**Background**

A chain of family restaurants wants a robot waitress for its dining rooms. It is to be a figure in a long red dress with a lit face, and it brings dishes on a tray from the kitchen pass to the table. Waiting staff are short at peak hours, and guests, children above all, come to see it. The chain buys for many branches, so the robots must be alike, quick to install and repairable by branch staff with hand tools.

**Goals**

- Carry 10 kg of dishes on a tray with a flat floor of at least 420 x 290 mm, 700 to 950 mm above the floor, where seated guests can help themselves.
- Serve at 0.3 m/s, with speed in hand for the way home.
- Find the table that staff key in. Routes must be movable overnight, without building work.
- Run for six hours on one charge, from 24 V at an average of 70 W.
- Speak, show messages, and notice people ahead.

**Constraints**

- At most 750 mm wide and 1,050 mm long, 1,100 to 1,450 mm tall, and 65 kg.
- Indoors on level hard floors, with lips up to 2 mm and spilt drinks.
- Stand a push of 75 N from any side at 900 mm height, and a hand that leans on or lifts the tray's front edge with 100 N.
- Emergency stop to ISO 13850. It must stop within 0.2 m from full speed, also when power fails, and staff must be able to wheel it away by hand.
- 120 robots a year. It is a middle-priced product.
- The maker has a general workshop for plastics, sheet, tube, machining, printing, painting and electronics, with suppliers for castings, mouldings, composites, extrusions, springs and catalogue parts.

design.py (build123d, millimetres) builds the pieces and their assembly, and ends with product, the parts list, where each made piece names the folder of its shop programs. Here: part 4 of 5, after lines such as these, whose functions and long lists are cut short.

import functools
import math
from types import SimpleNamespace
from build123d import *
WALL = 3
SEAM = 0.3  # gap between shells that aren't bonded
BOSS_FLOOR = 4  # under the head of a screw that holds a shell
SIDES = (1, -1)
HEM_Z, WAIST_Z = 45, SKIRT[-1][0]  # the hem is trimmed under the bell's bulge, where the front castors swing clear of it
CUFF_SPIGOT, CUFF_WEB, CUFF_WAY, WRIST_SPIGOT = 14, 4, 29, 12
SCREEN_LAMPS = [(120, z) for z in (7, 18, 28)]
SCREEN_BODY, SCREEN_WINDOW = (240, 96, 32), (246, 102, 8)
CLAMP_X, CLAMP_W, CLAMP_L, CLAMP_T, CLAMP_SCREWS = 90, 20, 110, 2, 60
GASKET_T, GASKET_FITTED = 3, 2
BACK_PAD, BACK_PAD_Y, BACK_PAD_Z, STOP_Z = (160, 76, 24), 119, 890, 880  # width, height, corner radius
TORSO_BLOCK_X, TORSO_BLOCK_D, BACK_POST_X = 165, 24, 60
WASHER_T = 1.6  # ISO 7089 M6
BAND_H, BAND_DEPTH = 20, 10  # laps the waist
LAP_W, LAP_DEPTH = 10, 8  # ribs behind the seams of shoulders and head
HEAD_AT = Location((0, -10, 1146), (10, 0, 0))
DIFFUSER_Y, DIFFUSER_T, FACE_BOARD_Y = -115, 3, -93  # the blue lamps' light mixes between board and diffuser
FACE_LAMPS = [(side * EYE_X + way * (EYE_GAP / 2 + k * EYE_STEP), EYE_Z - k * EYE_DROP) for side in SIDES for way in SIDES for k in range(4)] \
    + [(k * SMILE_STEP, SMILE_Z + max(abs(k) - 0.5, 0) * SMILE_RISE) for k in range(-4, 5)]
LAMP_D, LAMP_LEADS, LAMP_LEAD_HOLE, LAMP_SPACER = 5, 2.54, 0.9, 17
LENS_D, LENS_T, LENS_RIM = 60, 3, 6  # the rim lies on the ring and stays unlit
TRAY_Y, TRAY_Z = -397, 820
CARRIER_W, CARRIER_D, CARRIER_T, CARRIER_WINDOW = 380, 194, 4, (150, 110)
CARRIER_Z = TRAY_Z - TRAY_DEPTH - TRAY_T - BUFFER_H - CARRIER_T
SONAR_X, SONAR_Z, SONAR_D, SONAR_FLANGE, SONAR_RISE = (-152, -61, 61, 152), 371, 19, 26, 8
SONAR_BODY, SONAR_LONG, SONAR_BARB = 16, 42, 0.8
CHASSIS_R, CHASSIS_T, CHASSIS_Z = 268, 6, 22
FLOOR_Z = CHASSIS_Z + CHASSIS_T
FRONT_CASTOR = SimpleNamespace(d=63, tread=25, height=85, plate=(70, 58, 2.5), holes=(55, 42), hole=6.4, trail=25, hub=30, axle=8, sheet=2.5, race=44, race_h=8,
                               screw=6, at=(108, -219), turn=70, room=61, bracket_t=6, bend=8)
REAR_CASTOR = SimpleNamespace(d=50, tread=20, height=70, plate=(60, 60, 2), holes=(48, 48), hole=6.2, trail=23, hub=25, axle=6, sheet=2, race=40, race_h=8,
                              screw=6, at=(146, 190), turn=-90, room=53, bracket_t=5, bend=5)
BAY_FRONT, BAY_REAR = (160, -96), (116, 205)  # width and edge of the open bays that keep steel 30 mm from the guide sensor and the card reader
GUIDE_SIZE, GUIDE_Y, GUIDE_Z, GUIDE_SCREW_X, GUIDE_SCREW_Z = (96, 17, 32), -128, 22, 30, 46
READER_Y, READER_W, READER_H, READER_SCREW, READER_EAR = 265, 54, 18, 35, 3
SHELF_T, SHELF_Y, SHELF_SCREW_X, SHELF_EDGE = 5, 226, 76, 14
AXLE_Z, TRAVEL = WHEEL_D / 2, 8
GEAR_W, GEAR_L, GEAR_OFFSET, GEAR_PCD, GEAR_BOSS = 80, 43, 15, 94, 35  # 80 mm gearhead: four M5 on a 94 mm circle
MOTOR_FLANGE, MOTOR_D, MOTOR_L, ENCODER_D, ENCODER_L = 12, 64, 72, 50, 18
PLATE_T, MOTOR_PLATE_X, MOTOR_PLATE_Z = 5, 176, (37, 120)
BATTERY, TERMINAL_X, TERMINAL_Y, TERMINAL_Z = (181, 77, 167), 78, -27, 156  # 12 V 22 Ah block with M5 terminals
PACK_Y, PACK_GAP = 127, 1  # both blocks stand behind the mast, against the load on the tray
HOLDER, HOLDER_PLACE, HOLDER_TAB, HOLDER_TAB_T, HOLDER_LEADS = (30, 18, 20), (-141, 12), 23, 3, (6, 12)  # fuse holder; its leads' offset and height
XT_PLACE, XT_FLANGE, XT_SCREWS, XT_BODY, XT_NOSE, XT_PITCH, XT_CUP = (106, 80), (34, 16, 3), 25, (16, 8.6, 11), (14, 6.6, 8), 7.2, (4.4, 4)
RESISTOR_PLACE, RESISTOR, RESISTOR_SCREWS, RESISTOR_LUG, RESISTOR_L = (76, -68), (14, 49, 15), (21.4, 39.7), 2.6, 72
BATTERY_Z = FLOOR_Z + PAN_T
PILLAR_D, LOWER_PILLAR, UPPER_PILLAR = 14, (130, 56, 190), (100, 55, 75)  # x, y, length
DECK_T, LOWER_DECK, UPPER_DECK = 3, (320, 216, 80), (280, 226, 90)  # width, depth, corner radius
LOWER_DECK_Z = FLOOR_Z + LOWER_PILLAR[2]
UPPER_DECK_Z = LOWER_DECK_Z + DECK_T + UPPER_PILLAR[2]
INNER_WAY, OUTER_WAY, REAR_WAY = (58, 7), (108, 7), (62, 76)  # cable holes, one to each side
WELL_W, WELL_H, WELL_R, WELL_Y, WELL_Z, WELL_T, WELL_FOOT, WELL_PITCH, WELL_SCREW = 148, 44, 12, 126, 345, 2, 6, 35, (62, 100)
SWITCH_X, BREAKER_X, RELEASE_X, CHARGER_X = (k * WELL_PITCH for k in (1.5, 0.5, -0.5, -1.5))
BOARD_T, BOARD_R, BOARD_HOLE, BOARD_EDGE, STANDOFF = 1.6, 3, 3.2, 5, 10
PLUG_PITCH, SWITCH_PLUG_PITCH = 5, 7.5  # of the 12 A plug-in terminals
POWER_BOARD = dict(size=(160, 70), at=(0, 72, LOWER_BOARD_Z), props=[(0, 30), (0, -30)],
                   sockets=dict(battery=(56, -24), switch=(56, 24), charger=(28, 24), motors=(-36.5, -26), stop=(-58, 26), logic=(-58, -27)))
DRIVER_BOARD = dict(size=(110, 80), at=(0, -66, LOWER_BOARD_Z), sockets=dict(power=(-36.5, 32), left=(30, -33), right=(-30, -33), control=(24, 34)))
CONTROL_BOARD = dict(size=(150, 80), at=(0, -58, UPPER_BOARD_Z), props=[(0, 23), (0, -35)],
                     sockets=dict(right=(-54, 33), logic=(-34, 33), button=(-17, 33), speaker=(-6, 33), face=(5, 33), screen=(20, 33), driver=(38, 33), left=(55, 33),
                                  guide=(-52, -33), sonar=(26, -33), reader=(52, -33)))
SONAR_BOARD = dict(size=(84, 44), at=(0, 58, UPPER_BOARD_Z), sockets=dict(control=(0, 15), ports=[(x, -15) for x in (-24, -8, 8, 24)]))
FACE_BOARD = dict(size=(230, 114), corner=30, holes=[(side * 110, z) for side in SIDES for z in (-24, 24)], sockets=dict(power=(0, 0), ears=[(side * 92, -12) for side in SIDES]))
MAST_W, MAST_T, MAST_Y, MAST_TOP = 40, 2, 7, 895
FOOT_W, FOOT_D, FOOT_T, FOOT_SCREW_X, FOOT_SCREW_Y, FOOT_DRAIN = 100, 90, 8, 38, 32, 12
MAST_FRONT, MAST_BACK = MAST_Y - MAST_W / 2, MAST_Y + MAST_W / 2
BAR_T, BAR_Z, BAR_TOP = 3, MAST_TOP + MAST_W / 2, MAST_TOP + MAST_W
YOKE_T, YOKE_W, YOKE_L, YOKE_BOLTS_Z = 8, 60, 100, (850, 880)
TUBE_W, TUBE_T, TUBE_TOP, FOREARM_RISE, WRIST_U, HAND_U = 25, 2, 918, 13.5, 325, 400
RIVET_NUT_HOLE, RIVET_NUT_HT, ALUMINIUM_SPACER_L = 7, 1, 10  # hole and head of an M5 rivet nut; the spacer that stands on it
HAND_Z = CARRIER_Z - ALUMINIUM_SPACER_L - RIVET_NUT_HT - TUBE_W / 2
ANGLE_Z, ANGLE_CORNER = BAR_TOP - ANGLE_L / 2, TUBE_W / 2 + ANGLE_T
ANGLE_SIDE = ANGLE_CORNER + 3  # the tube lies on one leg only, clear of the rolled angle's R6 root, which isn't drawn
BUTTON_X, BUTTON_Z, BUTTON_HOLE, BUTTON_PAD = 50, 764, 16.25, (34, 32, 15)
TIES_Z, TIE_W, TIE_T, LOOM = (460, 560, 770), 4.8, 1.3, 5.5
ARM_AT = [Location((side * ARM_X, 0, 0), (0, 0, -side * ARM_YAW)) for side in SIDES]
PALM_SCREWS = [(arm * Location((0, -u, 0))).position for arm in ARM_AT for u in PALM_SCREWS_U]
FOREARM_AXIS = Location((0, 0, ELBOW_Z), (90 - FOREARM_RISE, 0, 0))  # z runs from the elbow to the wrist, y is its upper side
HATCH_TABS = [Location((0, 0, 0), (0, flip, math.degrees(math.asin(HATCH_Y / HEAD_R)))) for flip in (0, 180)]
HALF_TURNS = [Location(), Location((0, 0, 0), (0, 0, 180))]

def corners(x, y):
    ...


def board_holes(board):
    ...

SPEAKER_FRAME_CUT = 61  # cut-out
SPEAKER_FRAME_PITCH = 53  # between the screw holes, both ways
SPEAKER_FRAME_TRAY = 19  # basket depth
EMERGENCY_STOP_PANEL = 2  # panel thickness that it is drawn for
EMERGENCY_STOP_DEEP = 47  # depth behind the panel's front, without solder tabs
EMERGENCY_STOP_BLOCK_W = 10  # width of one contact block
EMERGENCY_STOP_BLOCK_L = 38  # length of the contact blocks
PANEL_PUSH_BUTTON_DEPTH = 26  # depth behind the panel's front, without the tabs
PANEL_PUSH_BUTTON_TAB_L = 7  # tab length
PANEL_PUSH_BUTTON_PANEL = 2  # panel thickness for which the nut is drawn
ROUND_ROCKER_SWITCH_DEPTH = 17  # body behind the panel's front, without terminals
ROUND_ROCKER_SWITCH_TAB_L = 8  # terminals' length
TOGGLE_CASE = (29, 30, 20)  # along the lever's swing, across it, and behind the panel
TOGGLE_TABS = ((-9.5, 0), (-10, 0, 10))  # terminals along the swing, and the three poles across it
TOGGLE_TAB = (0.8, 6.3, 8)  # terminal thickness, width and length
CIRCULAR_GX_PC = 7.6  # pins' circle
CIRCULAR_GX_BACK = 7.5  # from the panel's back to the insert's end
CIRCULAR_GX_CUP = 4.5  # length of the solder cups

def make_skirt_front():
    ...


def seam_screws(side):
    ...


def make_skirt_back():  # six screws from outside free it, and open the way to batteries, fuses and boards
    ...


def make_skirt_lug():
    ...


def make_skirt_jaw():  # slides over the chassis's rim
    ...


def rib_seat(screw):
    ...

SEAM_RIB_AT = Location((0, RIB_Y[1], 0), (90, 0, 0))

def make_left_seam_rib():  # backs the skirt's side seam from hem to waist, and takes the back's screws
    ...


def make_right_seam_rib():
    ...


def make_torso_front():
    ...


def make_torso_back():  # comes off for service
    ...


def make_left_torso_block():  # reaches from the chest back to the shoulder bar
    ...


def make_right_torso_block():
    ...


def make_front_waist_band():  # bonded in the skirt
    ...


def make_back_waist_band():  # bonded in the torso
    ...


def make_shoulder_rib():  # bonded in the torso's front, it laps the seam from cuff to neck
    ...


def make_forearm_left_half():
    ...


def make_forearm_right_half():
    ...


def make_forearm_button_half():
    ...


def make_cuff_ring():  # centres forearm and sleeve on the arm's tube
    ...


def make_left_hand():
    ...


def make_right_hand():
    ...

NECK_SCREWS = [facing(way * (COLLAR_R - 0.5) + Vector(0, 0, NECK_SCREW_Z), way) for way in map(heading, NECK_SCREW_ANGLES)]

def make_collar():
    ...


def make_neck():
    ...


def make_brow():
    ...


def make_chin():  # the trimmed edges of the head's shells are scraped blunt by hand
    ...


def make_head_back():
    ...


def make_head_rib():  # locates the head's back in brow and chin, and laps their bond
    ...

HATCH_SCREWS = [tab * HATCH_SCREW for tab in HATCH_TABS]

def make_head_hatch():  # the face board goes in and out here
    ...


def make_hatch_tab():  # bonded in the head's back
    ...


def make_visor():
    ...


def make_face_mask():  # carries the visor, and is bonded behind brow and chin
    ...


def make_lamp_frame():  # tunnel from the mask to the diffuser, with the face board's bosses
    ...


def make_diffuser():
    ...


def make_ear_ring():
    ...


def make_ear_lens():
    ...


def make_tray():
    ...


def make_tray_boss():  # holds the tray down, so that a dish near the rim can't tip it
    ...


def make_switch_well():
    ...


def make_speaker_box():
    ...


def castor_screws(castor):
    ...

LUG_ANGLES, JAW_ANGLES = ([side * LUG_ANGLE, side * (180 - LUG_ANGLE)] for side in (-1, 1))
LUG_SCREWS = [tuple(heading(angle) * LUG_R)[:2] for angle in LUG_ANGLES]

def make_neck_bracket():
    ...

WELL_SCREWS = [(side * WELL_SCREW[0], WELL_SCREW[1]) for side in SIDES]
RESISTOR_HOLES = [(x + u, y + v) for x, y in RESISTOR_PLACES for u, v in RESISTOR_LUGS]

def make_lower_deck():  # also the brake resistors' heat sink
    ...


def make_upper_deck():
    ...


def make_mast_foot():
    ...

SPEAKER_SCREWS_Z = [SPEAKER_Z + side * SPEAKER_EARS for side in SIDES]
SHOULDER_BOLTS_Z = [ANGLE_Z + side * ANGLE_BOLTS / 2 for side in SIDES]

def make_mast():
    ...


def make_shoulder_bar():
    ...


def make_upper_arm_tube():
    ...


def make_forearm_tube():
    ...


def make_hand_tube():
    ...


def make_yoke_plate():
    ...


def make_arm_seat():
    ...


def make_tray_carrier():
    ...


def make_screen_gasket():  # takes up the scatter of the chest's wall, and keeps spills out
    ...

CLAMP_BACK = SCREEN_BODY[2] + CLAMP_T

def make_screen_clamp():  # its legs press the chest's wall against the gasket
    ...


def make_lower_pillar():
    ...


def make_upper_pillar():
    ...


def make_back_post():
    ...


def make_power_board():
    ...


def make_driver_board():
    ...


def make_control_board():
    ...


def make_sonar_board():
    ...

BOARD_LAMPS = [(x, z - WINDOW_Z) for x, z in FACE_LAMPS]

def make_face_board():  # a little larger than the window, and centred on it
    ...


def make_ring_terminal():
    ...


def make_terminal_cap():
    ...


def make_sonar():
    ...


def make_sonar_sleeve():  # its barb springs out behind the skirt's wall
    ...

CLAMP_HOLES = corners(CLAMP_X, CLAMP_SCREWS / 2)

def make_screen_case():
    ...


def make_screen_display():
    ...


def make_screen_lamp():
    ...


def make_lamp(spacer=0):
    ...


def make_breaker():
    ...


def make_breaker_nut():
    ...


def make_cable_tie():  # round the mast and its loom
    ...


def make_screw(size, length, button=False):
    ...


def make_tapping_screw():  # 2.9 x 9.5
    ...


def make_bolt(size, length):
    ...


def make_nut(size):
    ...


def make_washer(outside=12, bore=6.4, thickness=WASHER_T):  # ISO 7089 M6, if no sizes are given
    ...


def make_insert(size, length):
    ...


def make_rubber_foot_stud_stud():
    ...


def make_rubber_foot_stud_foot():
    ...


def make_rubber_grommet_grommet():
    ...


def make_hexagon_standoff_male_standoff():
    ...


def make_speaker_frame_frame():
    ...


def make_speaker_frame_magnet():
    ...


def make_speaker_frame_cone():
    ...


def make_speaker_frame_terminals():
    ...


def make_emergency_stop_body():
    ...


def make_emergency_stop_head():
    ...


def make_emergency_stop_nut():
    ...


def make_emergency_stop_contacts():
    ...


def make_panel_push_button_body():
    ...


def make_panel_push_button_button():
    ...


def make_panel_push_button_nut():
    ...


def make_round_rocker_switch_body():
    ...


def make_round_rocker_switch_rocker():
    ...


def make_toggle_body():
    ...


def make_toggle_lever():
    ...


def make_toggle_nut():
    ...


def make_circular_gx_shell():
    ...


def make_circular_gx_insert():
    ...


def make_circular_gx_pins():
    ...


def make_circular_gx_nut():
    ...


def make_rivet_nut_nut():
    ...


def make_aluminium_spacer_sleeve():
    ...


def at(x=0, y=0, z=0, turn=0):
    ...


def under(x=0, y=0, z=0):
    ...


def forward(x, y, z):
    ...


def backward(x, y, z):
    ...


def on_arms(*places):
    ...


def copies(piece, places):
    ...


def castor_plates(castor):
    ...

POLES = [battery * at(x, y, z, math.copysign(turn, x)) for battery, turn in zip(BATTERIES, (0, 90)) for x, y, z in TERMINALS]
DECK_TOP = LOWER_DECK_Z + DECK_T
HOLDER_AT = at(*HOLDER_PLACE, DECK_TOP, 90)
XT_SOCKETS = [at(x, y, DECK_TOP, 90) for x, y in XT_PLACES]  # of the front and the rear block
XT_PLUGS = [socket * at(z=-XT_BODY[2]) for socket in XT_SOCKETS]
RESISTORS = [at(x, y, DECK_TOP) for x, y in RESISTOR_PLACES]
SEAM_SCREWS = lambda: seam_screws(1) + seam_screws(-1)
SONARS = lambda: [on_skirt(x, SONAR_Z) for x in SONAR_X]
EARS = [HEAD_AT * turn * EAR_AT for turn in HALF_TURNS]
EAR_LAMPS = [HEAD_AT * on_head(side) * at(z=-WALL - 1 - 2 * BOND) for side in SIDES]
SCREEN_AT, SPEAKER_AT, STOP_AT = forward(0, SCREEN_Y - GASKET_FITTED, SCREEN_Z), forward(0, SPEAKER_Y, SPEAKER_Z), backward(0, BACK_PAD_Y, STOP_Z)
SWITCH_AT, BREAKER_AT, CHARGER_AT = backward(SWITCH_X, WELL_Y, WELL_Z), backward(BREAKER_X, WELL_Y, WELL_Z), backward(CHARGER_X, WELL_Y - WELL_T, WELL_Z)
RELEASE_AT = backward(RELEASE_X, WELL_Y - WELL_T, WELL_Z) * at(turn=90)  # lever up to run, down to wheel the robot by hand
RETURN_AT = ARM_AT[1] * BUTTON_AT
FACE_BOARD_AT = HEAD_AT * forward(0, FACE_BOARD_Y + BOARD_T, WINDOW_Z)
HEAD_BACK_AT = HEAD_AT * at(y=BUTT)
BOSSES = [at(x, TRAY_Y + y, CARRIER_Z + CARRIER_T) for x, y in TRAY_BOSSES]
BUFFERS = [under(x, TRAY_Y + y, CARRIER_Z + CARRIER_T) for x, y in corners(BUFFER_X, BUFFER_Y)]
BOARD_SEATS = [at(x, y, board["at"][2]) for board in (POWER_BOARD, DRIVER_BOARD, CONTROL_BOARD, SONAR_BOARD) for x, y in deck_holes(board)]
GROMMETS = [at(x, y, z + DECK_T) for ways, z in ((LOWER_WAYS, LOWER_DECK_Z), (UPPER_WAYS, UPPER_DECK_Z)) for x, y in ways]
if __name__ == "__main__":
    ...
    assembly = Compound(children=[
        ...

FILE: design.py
        *copies(make_screw(3, 8, True), [at(x, y, DECK_TOP + RESISTOR_LUG) for x, y in RESISTOR_HOLES]),  # Resistor screw
        *copies(make_ring_terminal(), POLES),  # Ring terminal
        *copies(make_bolt(5, 10), [pole * at(z=1) for pole in POLES]),  # Terminal bolt
        *copies(make_terminal_cap(), [pole * at(z=1) for pole in POLES]),  # Terminal cap
        at(z=FLOOR_Z) * make_mast_foot(),  # Mast foot-1
        at(y=MAST_Y) * make_mast(),  # Mast-1
        *copies(make_rivet_nut_nut(), [forward(0, MAST_FRONT, z) for z in SPEAKER_SCREWS_Z]),  # Mast rivet nut
        *copies(make_screw(8, 16, True), [under(x, y, CHASSIS_Z) for x, y in corners(FOOT_SCREW_X, FOOT_SCREW_Y)]),  # Mast screw
        *copies(make_lower_pillar(), [at(x, y, FLOOR_Z) for x, y in corners(*LOWER_PILLAR[:2])]),  # Lower pillar
        *copies(make_screw(6, 16, True), [under(x, y, CHASSIS_Z) for x, y in corners(*LOWER_PILLAR[:2])]),  # Lower pillar screw
        at(z=LOWER_DECK_Z) * make_lower_deck(),  # Lower deck-1
        *copies(make_screw(6, 12, True), [at(x, y, LOWER_DECK_Z + DECK_T) for x, y in corners(*LOWER_PILLAR[:2])]),  # Lower deck screw
        *copies(make_upper_pillar(), [at(x, y, LOWER_DECK_Z + DECK_T) for x, y in corners(*UPPER_PILLAR[:2])]),  # Upper pillar
        *copies(make_screw(6, 12, True), [under(x, y, LOWER_DECK_Z) for x, y in corners(*UPPER_PILLAR[:2])]),  # Upper pillar screw
        at(z=UPPER_DECK_Z) * make_upper_deck(),  # Upper deck-1
        *copies(make_screw(6, 12, True), [at(x, y, UPPER_DECK_Z + DECK_T) for x, y in corners(*UPPER_PILLAR[:2])]),  # Upper deck screw
        *copies(make_rubber_grommet_grommet(), GROMMETS),  # Grommet
        *copies(make_hexagon_standoff_male_standoff(), [seat * at(z=-STANDOFF) for seat in BOARD_SEATS]),  # Standoff
        at(*POWER_BOARD["at"]) * make_power_board(),  # Power board-1
        at(*DRIVER_BOARD["at"]) * make_driver_board(),  # Motor driver board-1
        at(*CONTROL_BOARD["at"]) * make_control_board(),  # Control board-1
        at(*SONAR_BOARD["at"]) * make_sonar_board(),  # Sonar board-1
        *copies(make_screw(3, 6, True), [seat * at(z=BOARD_T) for seat in BOARD_SEATS]),  # Board screw
        at() * make_switch_well(),  # Switch well-1
        *copies(make_screw(4, 16, True), [at(x, y, UPPER_DECK_Z + DECK_T + WELL_FOOT) for x, y in WELL_SCREWS]),  # Well screw
        *copies(make_nut(4), [under(x, y, UPPER_DECK_Z) for x, y in WELL_SCREWS]),  # Well nut
        SWITCH_AT * make_round_rocker_switch_body(),  # Main switch-1
        SWITCH_AT * make_round_rocker_switch_rocker(),  # Main switch rocker-1
        BREAKER_AT * make_breaker(),  # Circuit breaker-1
        BREAKER_AT * make_breaker_nut(),  # Breaker nut-1
        RELEASE_AT * make_toggle_body(),  # Brake release switch-1
        RELEASE_AT * make_toggle_lever(),  # Brake release lever-1
        RELEASE_AT * at(z=WELL_T) * make_toggle_nut(),  # Brake release nut-1
        CHARGER_AT * make_circular_gx_shell(),  # Charging socket-1
        CHARGER_AT * make_circular_gx_insert(),  # Charging socket insert-1
        CHARGER_AT * make_circular_gx_pins(),  # Charging socket pins-1
        CHARGER_AT * make_circular_gx_nut(),  # Charging socket nut-1
        SPEAKER_AT * make_speaker_box(),  # Speaker box-1
        *copies(make_screw(5, 20, True), [forward(0, MAST_FRONT - RIVET_NUT_HT - BOSS_FLOOR, z) for z in SPEAKER_SCREWS_Z]),  # Speaker box screw
        SPEAKER_AT * make_speaker_frame_frame(),  # Loudspeaker frame-1
        SPEAKER_AT * make_speaker_frame_magnet(),  # Loudspeaker magnet-1
        SPEAKER_AT * make_speaker_frame_cone(),  # Loudspeaker cone-1
        SPEAKER_AT * make_speaker_frame_terminals(),  # Loudspeaker terminals-1
        *copies(make_tapping_screw(), [SPEAKER_AT * at(x, y, 0.8) for x, y in corners(SPEAKER_FRAME_PITCH / 2, SPEAKER_FRAME_PITCH / 2)]),  # Loudspeaker screw
        *copies(make_cable_tie(), [at(0, MAST_Y, z) for z in TIES_Z]),  # Cable tie
        at() * make_skirt_front(),  # Skirt front-1
        at() * make_skirt_back(),  # Skirt back-1
        SEAM_RIB_AT * make_left_seam_rib(),  # Left seam rib-1
        SEAM_RIB_AT * make_right_seam_rib(),  # Right seam rib-1
        *copies(make_insert(4, 8), [rib_seat(screw) for screw in SEAM_SCREWS()]),  # Seam insert
        *copies(make_screw(4, 12, True), SEAM_SCREWS()),  # Seam screw
        *copies(make_skirt_lug(), [at(turn=angle) for angle in LUG_ANGLES]),  # Skirt lug
        *copies(make_skirt_jaw(), [at(turn=angle) for angle in JAW_ANGLES]),  # Skirt jaw
        *copies(make_insert(6, 10), [under(x, y, FLOOR_Z) for x, y in LUG_SCREWS]),  # Lug insert
        *copies(make_bolt(6, 16), [under(x, y, CHASSIS_Z) for x, y in LUG_SCREWS]),  # Skirt bolt
        *copies(make_sonar(), SONARS()),  # Ultrasonic sensor
        *copies(make_sonar_sleeve(), SONARS()),  # Sensor sleeve
        at() * make_torso_front(),  # Torso front-1
        at() * make_torso_back(),  # Torso back-1
        at(z=WAIST_Z - BAND_H / 2) * make_front_waist_band(),  # Front waist band-1
        at(z=WAIST_Z - BAND_H / 2) * make_back_waist_band(),  # Back waist band-1
        *copies(make_shoulder_rib(), [turn * forward(0, LAP_W / 2, 0) for turn in HALF_TURNS]),  # Shoulder rib
        at() * make_left_torso_block(),  # Left torso block-1
        at() * make_right_torso_block(),  # Right torso block-1
        *copies(make_insert(5, 8), [backward(side * TORSO_BLOCK_X, MAST_FRONT, BAR_Z) for side in SIDES]),  # Torso insert
        *copies(make_screw(5, 12), [backward(side * TORSO_BLOCK_X, MAST_FRONT + BAR_T, BAR_Z) for side in SIDES]),  # Torso screw
        SCREEN_AT * make_screen_case(),  # Touch screen case-1
        SCREEN_AT * make_screen_display(),  # Touch screen display-1
        *copies(make_screen_lamp(), [SCREEN_AT * at(x, y) for x, y in SCREEN_LAMPS]),  # Touch screen indicator
        SCREEN_AT * at(z=-GASKET_FITTED) * make_screen_gasket(),  # Screen gasket-1
        *copies(make_screen_clamp(), [SCREEN_AT * at(side * CLAMP_X, 0, -CLAMP_BACK, 90) for side in SIDES]),  # Screen clamp
        *copies(make_screw(4, 10, True), [SCREEN_AT * under(x, y, -CLAMP_BACK) for x, y in CLAMP_HOLES]),  # Screen screw
        at() * make_collar(),  # Collar-1
        *copies(make_back_post(), [backward(side * BACK_POST_X, MAST_BACK, BAR_Z) for side in SIDES]),  # Back post
        *copies(make_screw(6, 12), [forward(side * BACK_POST_X, MAST_BACK - BAR_T, BAR_Z) for side in SIDES]),  # Back post screw
        *copies(make_washer(), [backward(side * BACK_POST_X, BACK_PAD_Y, BAR_Z) for side in SIDES]),  # Back washer
        *copies(make_screw(6, 16, True), [backward(side * BACK_POST_X, BACK_PAD_Y + WASHER_T, BAR_Z) for side in SIDES]),  # Back screw
        STOP_AT * make_emergency_stop_body(),  # Emergency stop body-1
        STOP_AT * make_emergency_stop_head(),  # Emergency stop head-1
        STOP_AT * at(z=EMERGENCY_STOP_PANEL - WALL) * make_emergency_stop_nut(),  # Emergency stop nut-1
        STOP_AT * make_emergency_stop_contacts(),  # Emergency stop contacts-1
        Location((0, MAST_Y, BAR_Z), (0, 90, 0)) * make_shoulder_bar(),  # Shoulder bar-1
        forward(0, MAST_BACK + YOKE_T, 0) * make_yoke_plate(),  # Yoke plate-1
        *copies(make_arm_seat(), [arm * Location((-side * ANGLE_SIDE, -ANGLE_CORNER, ANGLE_Z), (0, 90 - 90 * side, 0)) for arm, side in zip(ARM_AT, SIDES)]),  # Arm seat
        *copies(make_screw(8, 20), [forward(0, MAST_BACK - MAST_T, z) for z in YOKE_BOLTS_Z]),  # Yoke bolt
        *copies(make_nut(8), [backward(0, MAST_BACK + YOKE_T, z) for z in YOKE_BOLTS_Z]),  # Yoke nut
        *copies(make_upper_arm_tube(), on_arms()),  # Upper arm tube
        *copies(make_forearm_tube(), on_arms(FOREARM_AXIS)),  # Forearm tube
        *copies(make_hand_tube(), on_arms(forward(0, 0, HAND_Z))),  # Hand tube
        *copies(make_rivet_nut_nut(), [at(p.X, p.Y, HAND_Z + TUBE_W / 2) for p in PALM_SCREWS]),  # Hand rivet nut
        *copies(make_screw(6, 8), on_arms(*(backward(0, TUBE_T - TUBE_W / 2, z) for z in SHOULDER_BOLTS_Z))),  # Shoulder bolt
        *copies(make_cuff_ring(), on_arms()),  # Cuff ring
        *copies(make_forearm_left_half(), on_arms()),  # Forearm left half
        ARM_AT[0] * make_forearm_right_half(),  # Forearm right half-1
        ARM_AT[1] * make_forearm_button_half(),  # Forearm button half-1
        ARM_AT[0] * make_left_hand(),  # Left hand-1
        ARM_AT[1] * make_right_hand(),  # Right hand-1
        RETURN_AT * make_panel_push_button_body(),  # Return button body-1
        RETURN_AT * make_panel_push_button_button(),  # Return button-1
        RETURN_AT * at(z=PANEL_PUSH_BUTTON_PANEL - WALL) * make_panel_push_button_nut(),  # Return button nut-1
        *copies(make_aluminium_spacer_sleeve(), [at(p.X, p.Y, CARRIER_Z - ALUMINIUM_SPACER_L) for p in PALM_SCREWS]),  # Palm spacer
        at(0, TRAY_Y, CARRIER_Z) * make_tray_carrier(),  # Tray carrier-1
        *copies(make_screw(5, 30, True), [at(p.X, p.Y, CARRIER_Z + CARRIER_T) for p in PALM_SCREWS]),  # Carrier screw
        *copies(make_rubber_foot_stud_stud(), BUFFERS),  # Buffer stud
        *copies(make_rubber_foot_stud_foot(), BUFFERS),  # Tray buffer
        *copies(make_nut(4), [buffer * at(z=CARRIER_T) for buffer in BUFFERS]),  # Buffer nut
        at(0, TRAY_Y, TRAY_Z) * make_tray(),  # Tray-1
        *copies(make_tray_boss(), BOSSES),  # Tray boss
        *copies(make_insert(5, 8), [boss * under() for boss in BOSSES]),  # Tray insert
        *copies(make_screw(5, 12, True), [boss * under(z=-CARRIER_T) for boss in BOSSES]),  # Tray screw
        at() * make_neck_bracket(),  # Neck bracket-1
        *copies(make_screw(5, 16, True), NECK_SCREWS),  # Neck screw
        at() * make_neck(),  # Neck-1
        HEAD_AT * make_chin(),  # Chin-1
        HEAD_AT * make_brow(),  # Brow-1
        HEAD_BACK_AT * make_head_back(),  # Head back-1
        HEAD_AT * forward(0, LAP_W / 2, 0) * make_head_rib(),  # Head rib-1
        *copies(make_hatch_tab(), [HEAD_BACK_AT * tab for tab in HATCH_TABS]),  # Hatch tab
        *copies(make_insert(5, 8), [HEAD_BACK_AT * screw * at(z=-WALL - SEAM) for screw in HATCH_SCREWS]),  # Hatch insert
        HEAD_BACK_AT * make_head_hatch(),  # Head hatch-1
        *copies(make_screw(5, 10, True), [HEAD_BACK_AT * screw for screw in HATCH_SCREWS]),  # Hatch screw
        HEAD_AT * make_visor(),  # Visor-1
        HEAD_AT * make_face_mask(),  # Face mask-1
        HEAD_AT * make_lamp_frame(),  # Lamp frame-1
        HEAD_AT * forward(0, DIFFUSER_Y + DIFFUSER_T, 0) * make_diffuser(),  # Face diffuser-1
        FACE_BOARD_AT * make_face_board(),  # Face board-1
        *copies(make_lamp(LAMP_SPACER), [FACE_BOARD_AT * at(x, y, BOARD_T) for x, y in BOARD_LAMPS]),  # Face lamp
        *copies(make_tapping_screw(), [FACE_BOARD_AT * under(x, y) for x, y in board_holes(FACE_BOARD)]),  # Face board screw
        *copies(make_ear_ring(), EARS),  # Ear ring
        *copies(make_ear_lens(), [ear * at(z=-LENS_T) for ear in EARS]),  # Ear lens
        *copies(make_lamp(), EAR_LAMPS),  # Ear lamp
    ])


# Wiring

def cable(d, colour, *points, bodies=None):
    """A cable along straight runs between the points, with round bends; bodies names what carries each point."""
    points, bodies = [Vector(p) for p in points], bodies or ["frame"] * len(points)
    runs = [b - a for a, b in zip(points, points[1:])]
    room = [run.length * (0.9 if k in (0, len(runs) - 1) else 0.48) for k, run in enumerate(runs)]
    through = [(bodies[0], points[0], runs[0])]
    for k, corner in enumerate(points[1:-1]):
        run_in = min(5 * d * math.tan(math.radians(runs[k].get_angle(runs[k + 1])) / 2) + d, room[k], room[k + 1])
        through += [(bodies[k + 1], corner + run.normalized() * way * run_in, run) for run, way in ((runs[k], -1), (runs[k + 1], 1))]
    through.append((bodies[-1], points[-1], runs[-1]))
    return {"d": d, "finish": f"{colour} plastic", "through": [[body, [round(v, 2) for v in p], [round(v, 3) for v in way.normalized()]] for body, p, way in through]}


def point(place, x=0, y=0, z=0):
    return tuple((place * at(x, y, z)).position)


def plug(board, socket, lane, shift=0):
    """From a socket up to the height at which its cable runs."""
    x, y = board["sockets"][socket] if isinstance(socket, str) else socket
    x, y = board["at"][0] + x + shift, board["at"][1] + y
    return [(x, y, board["at"][2] + BOARD_T), (x, y, lane)]


def way(hole, side, low, high, dx=0, dy=0):
    """Straight through a deck's grommet."""
    return [(side * hole[0] + dx, hole[1] + dy, z) for z in (low, high)]


def loom(side, y, d, low, high):
    """Along the mast's side, under the ties."""
    return [(side * (MAST_W + d + 0.6) / 2, y, z) for z in (low, high)]


LOWER_LANE, SONAR_LANE, UPPER_LANE, POLE_Z, POLE_GAP, TAB_STEP = 270, 331, 345, BATTERY_Z + TERMINAL_Z + 3, PLUG_PITCH / 2, 3.5
POLE_LANE, PLUG_LANES, SERVICE_LOOP_Z = 112, (168, 176), 580


def cups(place, z):
    """Plus and minus of a battery plug or socket."""
    return [point(place, side * XT_PITCH / 2, 0, z) for side in SIDES]


def level(place, z):
    return place[0], place[1], z


def battery_cables():
    """Each block's two leads end in its plug; the sockets' wiring stays on the deck, and puts the blocks in series through the fuse."""
    front, rear = ([point(pole, 0, -20, 3) for pole in POLES[k:k + 2]] for k in (0, 2))
    front_plug, rear_plug = (cups(place, -XT_NOSE[2] - XT_CUP[1]) for place in XT_PLUGS)
    front_socket, rear_socket = (cups(place, XT_FLANGE[2] + XT_CUP[1]) for place in XT_SOCKETS)
    fuse_in, fuse_out = (point(HOLDER_AT, HOLDER[0] / 2, side * HOLDER_LEADS[0], HOLDER_LEADS[1]) for side in SIDES)
    (low, high), x, lane, over = PLUG_LANES, XT_PLACE[0], LOWER_LANE - 6, BATTERY_Z + BATTERY[2] + 3
    return [
        cable(3.2, "red", front[0], (TERMINAL_X, 24, POLE_Z), (x, 24, low), level(front_plug[0], low), front_plug[0]),
        cable(3.2, "black", front[1], (-TERMINAL_X, 26, POLE_Z), (-40, 38, high), (x, 38, high), level(front_plug[1], high), front_plug[1]),
        cable(3.2, "red", rear[0], (-POLE_LANE, rear[0][1], POLE_Z), (-POLE_LANE - 5, PACK_Y, high), level(rear_plug[0], high), rear_plug[0]),
        cable(3.2, "black", rear[1], (POLE_LANE, rear[1][1], POLE_Z), (POLE_LANE, 158, over), (-POLE_LANE - 10, 158, over), (-POLE_LANE - 12, 116, low), level(rear_plug[1], low), rear_plug[1]),
        cable(3.2, "red", front_socket[0], level(front_socket[0], lane), *plug(POWER_BOARD, "battery", lane, POLE_GAP)[::-1]),
        cable(3.2, "red", front_socket[1], level(front_socket[1], 287), (76, 91, 287), (-100, 91, 287), (fuse_in[0], 66, fuse_in[2]), fuse_in),
        cable(3.2, "red", rear_socket[0], level(rear_socket[0], 248), (-122, 76, 248), (fuse_out[0], 54, fuse_out[2]), fuse_out),
        cable(3.2, "black", rear_socket[1], level(rear_socket[1], lane), *plug(POWER_BOARD, "battery", lane, -POLE_GAP)[::-1]),
    ]


def release_tabs(pole):
    """The two tabs of one of the brake release's poles."""
    return [point(RELEASE_AT, x, TOGGLE_TABS[1][pole], -TOGGLE_CASE[2] - TOGGLE_TAB[2]) for x in TOGGLE_TABS[0]]


def stop_wires(pin, colour, side, end):
    """To one end of one of the button's contact blocks, the first by way of the brake release; the loop lets the torso's back be laid aside."""
    x, y, z = point(STOP_AT, side * EMERGENCY_STOP_BLOCK_W / 2, end * (5 - EMERGENCY_STOP_BLOCK_L / 2), 8 - EMERGENCY_STOP_DEEP)
    shift = 2.5 * (pin - 1.5)
    arrival = [(x, y, z - 30)] if end > 0 else [(x, y - 24, z - 70), (x, y - 24, z + 22), (x, y, z + 22)]
    climb = [*loom(-1, 15 + shift, 2, 435, 800), (-36 + shift, 45, 800), (-36 + shift, 45, SERVICE_LOOP_Z), (x, arrival[0][1], SERVICE_LOOP_Z), *arrival, (x, y, z)]
    if pin:
        return [cable(2, colour, *plug(POWER_BOARD, "stop", LOWER_LANE, shift), *way(REAR_WAY, -1, LOWER_LANE, 385, shift, -4), *climb)]
    feed, onward = release_tabs(0)
    return [cable(2, colour, *plug(POWER_BOARD, "stop", LOWER_LANE, shift), *way(REAR_WAY, -1, LOWER_LANE, 318, -6, -2), (-68, 62, feed[2]), (feed[0], 66, feed[2]), feed),
            cable(2, colour, onward, (onward[0], 72, onward[2]), (-34, 30, 405), *climb)]


def power_cables():
    breaker_in, breaker_out = (point(BREAKER_AT, 0, side * 8, -WELL_T - 38) for side in SIDES)
    switch_out, switch_in = (point(SWITCH_AT, 0, side * TAB_STEP, -ROUND_ROCKER_SWITCH_DEPTH - ROUND_ROCKER_SWITCH_TAB_L) for side in SIDES)
    pins = point(CHARGER_AT, 0, -CIRCULAR_GX_PC / 2, -CIRCULAR_GX_BACK - CIRCULAR_GX_CUP)
    return [
        cable(3.2, "red", *plug(POWER_BOARD, "switch", LOWER_LANE + 10, SWITCH_PLUG_PITCH / 2), *way(REAR_WAY, 1, LOWER_LANE + 10, breaker_in[2], -3, -4), (BREAKER_X, REAR_WAY[1] - 4, breaker_in[2]), breaker_in),
        cable(3.2, "red", breaker_out, (BREAKER_X, 68, breaker_out[2]), (SWITCH_X, 68, switch_in[2]), switch_in),
        cable(3.2, "red", switch_out, (SWITCH_X, 88, switch_out[2]), *way(REAR_WAY, 1, 326, LOWER_LANE + 4, 3, 3), *plug(POWER_BOARD, "switch", LOWER_LANE + 4, -SWITCH_PLUG_PITCH / 2)[::-1]),
        cable(4.5, "black", pins, (pins[0], 92, pins[2]), *way(REAR_WAY, -1, 322, LOWER_LANE + 10, 2, 3), *plug(POWER_BOARD, "charger", LOWER_LANE + 10)[::-1]),
        cable(5, "black", *plug(POWER_BOARD, "motors", LOWER_LANE - 6), *plug(DRIVER_BOARD, "power", LOWER_LANE - 6)[::-1]),
        cable(4.5, "grey", *plug(POWER_BOARD, "logic", LOWER_LANE), *way(INNER_WAY, -1, LOWER_LANE, UPPER_LANE, 2, 4), *plug(CONTROL_BOARD, "logic", UPPER_LANE)[::-1]),
        *(wire for block, (colour, side) in enumerate(zip(("yellow", "blue"), SIDES)) for k, end in enumerate(SIDES) for wire in stop_wires(2 * block + k, colour, side, end)),
    ]


def brake_cables(side, name):
    """From the relay's resting contact through the resistor and the brake release, and back to the motor's other lead."""
    near, far = (point(RESISTORS[side < 0], 0, end * RESISTOR_L / 2, RESISTOR[2] / 2) for end in (-1, 1))
    back, feed = release_tabs(2 if side > 0 else 1)
    to_tab = lambda tab: [(side * 46, 54, tab[2]), (tab[0], 56, tab[2]), tab]
    return [
        cable(2.2, "orange", *plug(DRIVER_BOARD, name, LOWER_LANE - 6, -3 * POLE_GAP), (near[0], near[1] - 14, LOWER_LANE - 6), (near[0], near[1] - 14, near[2]), near),
        cable(2.2, "orange", far, (far[0], far[1] + 18, far[2]), *way(INNER_WAY, side, LOWER_LANE, feed[2], side * 4, 5), *to_tab(feed)),
        cable(2.2, "orange", *plug(DRIVER_BOARD, name, LOWER_LANE + 8, 3 * POLE_GAP), *way(INNER_WAY, side, LOWER_LANE + 8, back[2], side * 7.5, -1), (side * 68, 26, back[2]), *to_tab(back)),
    ]

def drive_cables(side, name):
    unit, carrier, axis_z = HALF_TURNS[side < 0], f"{name} wheel carrier", AXLE_Z + GEAR_OFFSET
    brush_x = MOTOR_PLATE_X - GEAR_L - MOTOR_FLANGE - MOTOR_L + 12
    return [
        *(cable(2.2, colour, *plug(DRIVER_BOARD, name, LOWER_LANE - 12 + 1.5 * pole, pole * POLE_GAP), *way(OUTER_WAY, side, LOWER_LANE - 12 + 1.5 * pole, 176, -side * 3, pole * 2), (side * 80, pole * 20, 176),
                (side * 90, pole * 33.5, 140), (side * brush_x, pole * 33.5, 125), (side * brush_x, pole * 33.5, axis_z + 6), bodies=["frame"] * 5 + [carrier] * 3)
          for pole, colour in zip(SIDES, ("red", "black"))),
        cable(3.5, "grey", *plug(CONTROL_BOARD, name, UPPER_LANE - 6), *way(INNER_WAY, side, UPPER_LANE - 6, 172, side * 2, -4), (side * 78, 0, 150), (side * 40, 0, 135), (side * 40, 0, axis_z + ENCODER_D / 2),
              bodies=["frame"] * 4 + [carrier] * 3),
    ]


def sensor_cables():
    guide_y, reader_z, lane = GUIDE_Y - GUIDE_SIZE[1] / 2, FLOOR_Z + SHELF_T + READER_H / 2, 150
    sonars = [cable(3, "black", point(sonar, z=-SONAR_LONG), point(sonar, z=-SONAR_LONG - 18), (math.copysign(36 + abs(x) / 2, x), 22, SONAR_Z), *plug(SONAR_BOARD, (x, y), SONAR_Z)[::-1])
              for sonar, (x, y) in zip(SONARS(), SONAR_BOARD["sockets"]["ports"])]
    return [
        cable(4, "grey", (-GUIDE_SIZE[0] / 2, guide_y, GUIDE_SCREW_Z), (-BAY_FRONT[0] / 2, guide_y, GUIDE_SCREW_Z), (-BAY_FRONT[0] / 2, guide_y, lane),
              *way(OUTER_WAY, -1, lane, UPPER_LANE, -3), *plug(CONTROL_BOARD, "guide", UPPER_LANE)[::-1]),
        cable(4, "grey", (READER_W / 2, READER_Y - 15, reader_z), (102, READER_Y - 15, reader_z), (102, READER_Y - 15, lane - 40), (118, READER_Y - 75, lane),
              *way(OUTER_WAY, 1, lane, UPPER_LANE, 3), *plug(CONTROL_BOARD, "reader", UPPER_LANE)[::-1]),
        cable(4, "grey", *plug(DRIVER_BOARD, "control", LOWER_LANE), *way(INNER_WAY, 1, LOWER_LANE, UPPER_LANE, -4, 0), *plug(CONTROL_BOARD, "driver", UPPER_LANE)[::-1]),
        cable(4, "grey", *plug(SONAR_BOARD, "control", SONAR_LANE), (32, 52, SONAR_LANE), (29, -50, SONAR_LANE), *plug(CONTROL_BOARD, "sonar", SONAR_LANE)[::-1]),
        *sonars,
    ]


def mast_cables():
    screen = point(SCREEN_AT, 40, -26, -SCREEN_BODY[2])
    arm, face = ARM_AT[1], FACE_BOARD["sockets"]
    tabs = PANEL_PUSH_BUTTON_DEPTH + PANEL_PUSH_BUTTON_TAB_L / 2 - BUTTON_X
    speaker = [point(SPEAKER_AT, side * 3, 1 - SPEAKER_FRAME_CUT / 2, -SPEAKER_FRAME_TRAY - 1.25) for side in SIDES]
    return [
        cable(4.5, "black", *plug(CONTROL_BOARD, "screen", 372), (27, -18, 400), *loom(1, -4, 4.5, 432, 800), (screen[0], -50, screen[2]), screen),
        cable(3.5, "grey", *plug(CONTROL_BOARD, "face", 350), (34, -14, 366), (33, 3, 404), *loom(1, 3, 3.5, 436, 800), (42, 42, 840), (42, 42, 870), (18, 42, 925), (18, 42, 1020),
              point(FACE_BOARD_AT, 0, -60, -100), point(FACE_BOARD_AT, *face["power"], -50), point(FACE_BOARD_AT, *face["power"])),
        *(cable(1.5, colour, point(FACE_BOARD_AT, x + pole * 1.25, y), point(FACE_BOARD_AT, x + pole * 1.25, y, -60), point(ear, 0, pole * LAMP_LEADS / 2, -30), point(ear, 0, pole * LAMP_LEADS / 2, -3))
          for ear, (x, y) in zip(EAR_LAMPS, face["ears"]) for pole, colour in zip(SIDES, ("red", "black"))),
        *(cable(1.5, colour, *plug(CONTROL_BOARD, "speaker", 355, side * 1.25), (-27, -22 + side, 390), *loom(-1, -5 + side, 1.5, 430, 580), (-27, -22 + side, 600), (tab[0], tab[1], 620), tab)
          for side, colour, tab in zip(SIDES, ("red", "black"), speaker)),
        *(cable(1.5, "white", *plug(CONTROL_BOARD, "button", 350, side * 1.25), (-32, -18 + side, 385), *loom(-1, 4 + side, 1.5, 430, 800), (-60, -25 + side, 878), (-200, -25 + side, 878),
                point(arm, side, -CUFF_WAY, 868), point(arm, side, -CUFF_WAY, 780), point(arm, tabs, -22, BUTTON_Z + 2 + side * 2), point(arm, tabs, 0, BUTTON_Z + 2 + side * 2)) for side in SIDES),
    ]


# The product

def each(name, count, start=1):
    return [f"{name}-{k}" for k in range(start, start + count)]


def share(name, count, k):
    """The k-th set of that many copies."""
    return each(name, count, k * count + 1)


def one(*names, k=0):
    return [f"{name}-{k + 1}" for name in names]


def made(folder, material, finish, **more):
    return {"folder": folder, "material": material, "finish": finish, **more}


def bought(name, material, finish, grams, *threads, **more):
    listed = [{"male": male, "d": d, "pitch": pitch, "from": list(start), "to": list(end)} for male, d, pitch, start, end in threads]
    return {"bought": name, "material": material, "finish": finish, "grams": grams, **({"threads": listed} if listed else {}), **more}


def put(names, way=None, travel=0, **more):
    return {"put": names, **({"from": [round(v, 4) for v in Vector(way).normalized()], "travel": travel} if way else {}), **more}


def group(name, *steps):
    return {"group": name, "steps": list(steps)}


def out_of(place, way=(0, 0, 1)):
    return tuple(Vector(point(place, *way)) - place.position)


def hinge(name, on, moves, place, axis, **more):
    return {"name": name, "type": "hinge", "on": on, "moves": moves, "at": list(place), "axis": list(axis), **more}


def slide(name, on, moves, place, axis, travel, **more):
    return {**hinge(name, on, moves, place, axis, **more), "type": "slide", "range": travel}


ABOVE, BELOW, AHEAD, BEHIND = (0, 0, 1), (0, 0, -1), (0, -1, 0), (0, 1, 0)
HANDS, ENDS = ("left", "right"), ("rear", "front")
CASTORS = [(end, hand, k, castor) for end, castor in (("Front", FRONT_CASTOR), ("Rear", REAR_CASTOR)) for k, hand in enumerate(HANDS)]
STEEL, SHEET_ALUMINIUM, BAR_ALUMINIUM, ACETAL = "mild steel S235", "aluminium 5052-H32", "aluminium 6061-T6", "acetal (POM)"
RED, YELLOW, PEARL, BLACK_COAT = "#c8161a paint", "#e0bc10 paint", "#dcd8dc paint", "black paint"
GEARMOTOR = "geared DC motor 24 V 25 W, 80 mm, 36:1, 83 rpm, two Hall channels"
LARGE_CASTOR = "swivel castor, top plate 70 x 58, 63 x 25 polyurethane, 60 kg"
SMALL_CASTOR = "swivel castor, top plate 60 x 60, 50 x 20 rubber, 40 kg"
WHEEL = "drive wheel 125 x 32, polyurethane tread on an aluminium centre, 35 mm bore"
BUFFER = "rubber foot with stud 15 x 10, M4 x 10, 9 kg"
SCREEN = "panel-mount touch screen computer 12 V 6 W, 8.4 inch bar display, Wi-Fi, RS-232"
SONAR = "ultrasonic range sensor 5 V 0.1 W, 0.25 to 4.5 m, 16 x 50 barrel with its own burst driver and amplifier, trigger and echo lines, in a push-in rubber sleeve for a 19 mm hole"
SPEAKER = "full-range loudspeaker 66 x 66 x 33, 8 ohm, 5 W"
STOP = "emergency stop button 22 mm, 40 mm head, twist release, 2 NC"
BUTTON = "panel push button 16 mm, momentary, flush, 3 A"
SWITCH = "round rocker switch, hole 23, on-off, 16 A 250 V"
BREAKER = "thermal circuit breaker 8 A 50 V DC, push to reset, M11 neck"
CONNECTOR = "XT60 keyed connector, 2 poles, 30 A, panel socket and cable plug"
TOGGLE = "toggle switch M12, three poles, on-off, 15 A 30 V DC"
SOCKET = "GX aviation connector, 16 mm panel socket, 3 pins, 125 V, 7 A"
STANDARD = {  # where no lock nut holds it, a machine screw has a nylon locking patch, which isn't drawn
    "ISO7380 M3x6": ["Board screw"],
    "ISO7380 M3x8": ["Battery socket screw", "Resistor screw"],
    "ISO7380 M4x8": ["Bracket screw", "Fuse holder screw"],
    "ISO7380 M4x10": ["Sensor screw", "Cap screw", "Screen screw"],
    "ISO7380 M4x12": ["Shelf screw", "Seam screw"],
    "ISO7380 M4x16": ["Well screw", "Reader screw"],
    "ISO7380 M5x10": ["Hatch screw"],
    "ISO7380 M5x12": ["Tray screw"],
    "ISO7380 M5x16": ["Neck screw", "Side skid screw"],
    "ISO7380 M5x20": ["Speaker box screw"],
    "ISO7380 M5x30": ["Carrier screw"],
    "ISO7380 M6x12": ["Lower deck screw", "Upper pillar screw", "Upper deck screw"],
    "ISO7380 M6x16": ["Front castor screw", "Rear castor screw", "Lower pillar screw", "Battery pillar screw", "Strap screw", "Back screw"],
    "ISO7380 M8x12": ["Castor bracket screw"],
    "ISO7380 M8x16": ["Mast screw"],
    "ISO7380 M8x25": ["Front skid screw"],
    "ISO4017 M5x10": ["Terminal bolt"],
    "ISO4017 M6x16": ["Skirt bolt"],
    "ISO4017 M8x16": ["Post bolt"],
    "ISO4762 M5x12": ["Torso screw"],
    "ISO4762 M5x16": ["Wheel screw"],
    "ISO4762 M5x60": ["Gearhead screw"],
    "ISO4762 M6x8": ["Shoulder bolt"],
    "ISO4762 M6x12": ["Back post screw"],
    "ISO4762 M6x16": ["Inner block screw", "Outer block screw"],
    "ISO4762 M6x40": ["Retainer screw"],
    "ISO4762 M8x20": ["Yoke bolt"],
    "ISO10511 M4": ["Well nut", "Buffer nut", "Reader nut", "Pan nut"],
    "ISO7040 M6": ["Rear castor nut"],
    "ISO7040 M8": ["Yoke nut"],
    "ISO7089 M6": ["Back washer"],
    "ISO2338 4x12": ["Block dowel"],
    "STUD M4x15": ["Pan stud"],
    "ISO4026 M4x6": ["Hub set screw"],
    "TAPPING 2.9x9.5": ["Loudspeaker screw", "Face board screw"],
    "INSERT M4x8": ["Seam insert"],
    "INSERT M5x8": ["Torso insert", "Hatch insert", "Tray insert"],
    "INSERT M6x10": ["Lug insert"],
    "BEARING 6804": ["Bearing inner ring", "Bearing outer ring"],
}


def castor_steps(end, hand, k, castor):
    """The fork is swung aside for each screw."""
    plate, name = castor_plates(castor)[k], f"{end.lower()} {hand} castor"
    asides = [out_of(plate, (0, math.copysign(80, y), 0)) for _, y in castor_screws(castor)]
    screws = [put([screw], path=[[0, 0, -16.5], list(aside)]) for screw, aside in zip(share(f"{end} castor screw", 4, k), asides)]
    if castor is FRONT_CASTOR:
        first = [group(f"{hand} skid", put(one("Skid arm", k=k)), put(one("Front skid", k=k), BELOW, 20), put(one("Front skid screw", k=k), ABOVE, 40))]
        fixing = [put([f"@{hand} skid"], ABOVE, 110), *screws]
    else:
        first, fixing = [], [*screws, put(share("Rear castor nut", 4, k), ABOVE, 20)]
    return [*first, group(name, put(one(f"{end} castor bracket", k=k)), put(one(*(f"{end} castor {part}" for part in ("plate", "fork", "wheel")), k=k), out_of(plate, (-1, 0, 0)), 130), *fixing),
            put([f"@{name}"], ABOVE, 120)]


def battery_steps():
    """Each block has its own leads and plug, bolted on at the bench. Both are set down at the pan's rear; the first slides forward on its floor."""
    blocks = [group(f"{end} battery", put(one("Battery", k=k)), *(put(share(name, 2, k), ABOVE, 20) for name in ("Ring terminal", "Terminal bolt", "Terminal cap"))) for k, end in enumerate(ENDS[::-1])]
    lift_out = [[0, 0, 32], [0, 200, 0]]
    return [*blocks, put(["@front battery"], path=[[0, BATTERY[1] + PACK_GAP, 0], *lift_out]), put(["@rear battery"], path=lift_out),
            group("strap", put(["Battery strap-1"]), put(["Battery pad-1"], BELOW, 20)),
            put(["@strap"], path=[[0, 0, 6], [0, 220, 0]]), put(each("Strap screw", 2), ABOVE, 700),
            *(put([name], path=[[0, 0, -12], [side * 260, 0, 0]]) for name, side in zip(each("Battery plug", 2), SIDES))]


def wheel_steps(k):
    """A wheel unit slides in and out sideways with its posts; their bolts are tightened last, so that the posts find their own places.

    The bearing is pressed onto the hub by its inner ring, at the bench; wheel, plate and cap slip over it, and the cap centres on it before its screws are tightened."""
    out, back, aside = (SIDES[k], 0, 0), (-SIDES[k], 0, 0), (0, SIDES[k], 0)
    blocks = [group(f"guide block {n + 1}", put(one("Guide block", k=n)), put(one("Guide bush", k=2 * n), ABOVE, 20), put(one("Guide bush", k=2 * n + 1), BELOW, 20),
                    put(share("Block dowel", 3, n)[:2], back, 20), put(share("Block dowel", 3, n)[2:], out, 20)) for n in (2 * k, 2 * k + 1)]
    return [*blocks,
            group(f"{HANDS[k]} hub", put(one("Wheel hub", k=k)), put(one("Bearing inner ring", "Bearing outer ring", k=k), out, 20)),
            group(f"{HANDS[k]} wheel unit", put(one("Motor plate", k=k)), put(one("Gearhead", "Drive motor", "Motor encoder", "Output shaft", k=k), back, 50),
                  put(share("Gearhead screw", 4, k), back, 160), put(one("Shaft key", k=k), aside, 110), put([f"@{HANDS[k]} hub"], out, 40), put(one("Hub set screw", k=k), aside, 110),
                  put(one("Wheel centre", "Tyre", k=k), out, 60), put(share("Wheel screw", 4, k), out, 50),
                  *(put([f"@{block['group']}"], out, 70) for block in blocks), put(share("Inner block screw", 4, k), back, 170),
                  put(one("Bearing plate", k=k), out, 20), put(share("Outer block screw", 4, k), out, 30),
                  put(one("Bearing cap", k=k), out, 30), put(share("Cap screw", 3, k), out, 20), put(share("Suspension post", 2, k), BELOW, 140),
                  put(share("Suspension spring", 2, k), ABOVE, 70), put(share("Spring retainer", 2, k), ABOVE, 70), put(share("Retainer screw", 2, k), ABOVE, 60)),
            put([f"@{HANDS[k]} wheel unit"], out, 260), put(share("Post bolt", 2, k), BELOW, 50)]


def forearm_halves(k):
    return f"Forearm left half-{k + 1}", ("Forearm right half-1", "Forearm button half-1")[k]


def arm_steps(k):
    arm, (left, right) = ARM_AT[k], forearm_halves(k)
    button = [group("button half", put([right]), put(one("Return button body", "Return button"), out_of(RETURN_AT), 60), put(one("Return button nut"), out_of(RETURN_AT, BELOW), 60))] if k else []
    exit_path = [[0, 0, -20], [16 * SIDES[k], 0, 0], [0, 0, -100], [300 * SIDES[k], 0, 0]]
    return [*button,
            group(f"{HANDS[k]} arm", put(one("Forearm tube", k=k)), put(one("Upper arm tube", k=k), ABOVE, 100), put(one("Hand tube", k=k), out_of(arm, AHEAD), 40),
                  put(share("Hand rivet nut", 2, k), ABOVE, 160), put(one("Cuff ring", k=k), ABOVE, 140), put(one(f"{HANDS[k].capitalize()} hand"), out_of(arm, AHEAD), 100),
                  put([left], out_of(arm, (1, 0, 0)), 120), put(["@button half" if k else right], out_of(arm, (-1, 0, 0)), 120)),
            put([f"@{HANDS[k]} arm"], path=exit_path), put(share("Shoulder bolt", 2, k), out_of(arm, BEHIND), 150)]


def head_steps():
    ahead, behind, screws = out_of(HEAD_AT, AHEAD), out_of(HEAD_AT, BEHIND), [out_of(HEAD_AT * screw) for screw in HATCH_SCREWS]
    return [*(group(f"{hand} ear", put(one("Ear ring", k=k)), put(one("Ear lens", k=k), out_of(EARS[k]), 20)) for k, hand in enumerate(HANDS)),
            *(group(f"hatch tab {k + 1}", put(one("Hatch tab", k=k)), put(one("Hatch insert", k=k), way, 20)) for k, way in enumerate(screws)),
            group("head back", put(one("Head back")), *(put([f"@hatch tab {k + 1}"], ahead, 150) for k in (0, 1)), put(one("Head rib"), ahead, 20)),
            group("lamp frame", put(one("Lamp frame")), put(one("Face diffuser"), behind, 20)),
            group("head", put(one("Face mask")), put(["@lamp frame"], behind, 150), put(one("Brow"), ahead, 200), put(one("Chin"), ahead, 200), put(one("Visor"), ahead, 150),
                  *(put([name], out_of(lamp, BELOW), 30) for name, lamp in zip(each("Ear lamp", 2), EAR_LAMPS)),
                  put(["@head back"], behind, 20), *(put([f"@{hand} ear"], out_of(ear), 40) for hand, ear in zip(HANDS, EARS)), put(one("Neck"), BELOW, 60)),
            put(["Collar-1"], ABOVE, 40), put(["@head"], ABOVE, 40), *(put([name], out_of(screw), 300) for name, screw in zip(each("Neck screw", 3), NECK_SCREWS)),
            group("face lamps", put(one("Face board")), put(each("Face lamp", len(FACE_LAMPS)), ahead, 30)),
            put(["@face lamps"], behind, 450), put(each("Face board screw", 4), behind, 450),
            put(one("Head hatch"), behind, 250), *(put([name], way, 300) for name, way in zip(each("Hatch screw", 2), screws))]


def skirt_front_steps():
    """The last work from below, while the base is still on its trestles; the front stays on for service."""
    lugs = [group(f"{hand} lug", put(one("Skirt lug", k=k)), put(one("Lug insert", k=k), BELOW, 20)) for k, hand in enumerate(HANDS)]
    ribs = [group(f"{hand} rib", put(one(f"{hand.capitalize()} seam rib")), *(put([insert], out_of(screw), 130) for insert, screw in zip(share("Seam insert", 3, k), seam_screws(SIDES[k]))))
            for k, hand in enumerate(HANDS)]
    return [*lugs, *ribs,
            group("skirt front", put(["Skirt front-1"]), *(put([f"@{part['group']}"], BEHIND, 300) for part in lugs + ribs), put(["Front waist band-1"], BEHIND, 100),
                  *(put(one("Ultrasonic sensor", "Sensor sleeve", k=k), out_of(sonar), 80) for k, sonar in enumerate(SONARS()))),
            put(["@skirt front"], AHEAD, 340), put(each("Skirt bolt", 2), BELOW, 50)]


if __name__ == "__main__":
    product = {
        "name": "Restaurant food delivery waiter robot",
        "yearly": 120,
        "pieces": {
            "Chassis": made("chassis", STEEL, BLACK_COAT),
            "Front castor bracket": made("front_castor_bracket", STEEL, "zinc steel"),
            "Rear castor bracket": made("rear_castor_bracket", STEEL, "zinc steel"),
            "Skid arm": made("skid_arm", STEEL, "zinc steel"),
            "Front skid": made("front_skid", ACETAL, "black plastic"),
            "Side skid": made("side_skid", ACETAL, "black plastic"),
            "Reader shelf": made("reader_shelf", "ABS", "black plastic"),
            "Sensor bracket": made("sensor_bracket", SHEET_ALUMINIUM, "aluminium"),
            "Suspension post": made("post", "stainless steel 303", "stainless steel"),
            "Suspension spring": made("spring", "spring steel", "zinc steel"),
            "Spring retainer": made("spring_retainer", BAR_ALUMINIUM, "aluminium"),
            "Motor plate": made("motor_plate", STEEL, "zinc steel"),
            "Bearing plate": made("bearing_plate", STEEL, "zinc steel"),
            "Guide block": made("guide_block", BAR_ALUMINIUM, "aluminium"),
            "Wheel hub": made("wheel_hub", "steel C45", "blackened steel"),
            "Bearing cap": made("bearing_cap", BAR_ALUMINIUM, "aluminium"),
            "Battery pan": made("battery_pan", STEEL, "zinc steel"),
            "Battery pad": made("battery_pad", "foam", "black rubber"),  # closed-cell EPDM sponge
            "Battery strap": made("battery_strap", STEEL, "zinc steel"),
            "Battery pillar": made("battery_pillar", BAR_ALUMINIUM, "aluminium"),
            "Mast foot": made("mast_foot", STEEL, BLACK_COAT),
            "Mast": made("mast", STEEL, BLACK_COAT),
            "Lower pillar": made("lower_pillar", BAR_ALUMINIUM, "aluminium"),
            "Upper pillar": made("upper_pillar", BAR_ALUMINIUM, "aluminium"),
            "Lower deck": made("lower_deck", SHEET_ALUMINIUM, "aluminium"),
            "Upper deck": made("upper_deck", SHEET_ALUMINIUM, "aluminium"),
            "Power board": made("power_board", "FR4", "green plastic"),
            "Motor driver board": made("driver_board", "FR4", "green plastic"),
            "Control board": made("control_board", "FR4", "green plastic"),
            "Sonar board": made("sonar_board", "FR4", "green plastic"),
            "Face board": made("face_board", "FR4", "white plastic"),
            "Switch well": made("switch_well", "PA12", "black plastic"),
            "Speaker box": made("speaker_box", "PA12", "black plastic"),
            "Skirt front": made("skirt_front", "ABS", RED),
            "Skirt back": made("skirt_back", "ABS", RED),
            "Left seam rib": made("left_seam_rib", "ABS", "white plastic"),
            "Right seam rib": made("right_seam_rib", "ABS", "white plastic"),
            "Skirt lug": made("skirt_lug", "ABS", "black plastic"),
            "Skirt jaw": made("skirt_jaw", "ABS", "black plastic"),
            "Torso front": made("torso_front", "ABS", RED),
            "Torso back": made("torso_back", "ABS", RED),
            "Front waist band": made("front_waist_band", "ABS", "black plastic"),
            "Back waist band": made("back_waist_band", "ABS", "black plastic"),
            "Shoulder rib": made("shoulder_rib", "ABS", "white plastic"),
            "Left torso block": made("left_torso_block", "ABS", "white plastic"),
            "Right torso block": made("right_torso_block", "ABS", "white plastic"),
            "Back post": made("back_post", BAR_ALUMINIUM, "aluminium"),
            "Collar": made("collar", "ABS", YELLOW),
            "Screen gasket": made("screen_gasket", "foam", "black rubber"),  # closed-cell EPDM sponge
            "Screen clamp": made("screen_clamp", STEEL, "zinc steel"),
            "Shoulder bar": made("shoulder_bar", STEEL, BLACK_COAT),
            "Yoke plate": made("yoke_plate", STEEL, BLACK_COAT),
            "Arm seat": made("arm_seat", STEEL, BLACK_COAT),
            "Upper arm tube": made("upper_arm_tube", STEEL, BLACK_COAT),
            "Forearm tube": made("forearm_tube", STEEL, BLACK_COAT),
            "Hand tube": made("hand_tube", STEEL, BLACK_COAT),
            "Cuff ring": made("cuff_ring", "ABS", "white plastic"),
            "Forearm left half": made("forearm_left_half", "ABS", PEARL),
            "Forearm right half": made("forearm_right_half", "ABS", PEARL),
            "Forearm button half": made("forearm_button_half", "ABS", PEARL),
            "Left hand": made("left_hand", "ABS", PEARL),
            "Right hand": made("right_hand", "ABS", PEARL),
            "Tray carrier": made("tray_carrier", SHEET_ALUMINIUM, "aluminium"),
            "Tray": made("tray", "ABS", "#f2f0ee plastic"),
            "Tray boss": made("tray_boss", "ABS", "white plastic"),
            "Neck bracket": made("neck_bracket", STEEL, BLACK_COAT),
            "Neck": made("neck", "PA12", PEARL),
            "Chin": made("chin", "ABS", PEARL),
            "Brow": made("brow", "ABS", RED),
            "Head back": made("head_back", "ABS", RED),
            "Head rib": made("head_rib", "ABS", "white plastic"),
            "Head hatch": made("head_hatch", "ABS", RED),
            "Hatch tab": made("hatch_tab", "ABS", "white plastic"),
            "Visor": made("visor", "acrylic", "#0a0a30 clear"),
            "Face mask": made("face_mask", "ABS", "#08081c plastic"),
            "Lamp frame": made("lamp_frame", "PA12", "black plastic"),
            "Face diffuser": made("diffuser", "acrylic", "#1414f0 plastic"),
            "Ear ring": made("ear_ring", "ABS", YELLOW),
            "Ear lens": made("ear_lens", "acrylic", "#20c0ff plastic"),
            "Gearhead": bought(GEARMOTOR, "aluminium A380", "grey paint", 670),
            "Drive motor": bought(GEARMOTOR, "steel", "black paint", 1250),
            "Motor encoder": bought(GEARMOTOR, "ABS", "black plastic", 60),
            "Output shaft": bought(GEARMOTOR, "steel C45", "bright steel", 28),
            "Shaft key": bought("parallel key DIN6885 A 4 x 4 x 20, steel C45", "steel C45", "bright steel", 2.4),
            "Wheel centre": bought(WHEEL, "aluminium A380", "aluminium", 250),
            "Tyre": bought(WHEEL, "polyurethane", "#c87820 rubber", 135),
            "Guide bush": bought("flanged sintered bush 12 x 18 x 12, flange 24 x 3", "sintered bronze SINT-A50, oil-soaked", "bronze, brass-coloured", 15.12),
            "Front castor plate": bought(LARGE_CASTOR, "zinc steel", "zinc steel", 120),
            "Front castor fork": bought(LARGE_CASTOR, "zinc steel", "zinc steel", 150),
            "Front castor wheel": bought(LARGE_CASTOR, "polyurethane", "grey", 62),
            "Rear castor plate": bought(SMALL_CASTOR, "zinc steel", "zinc steel", 86),
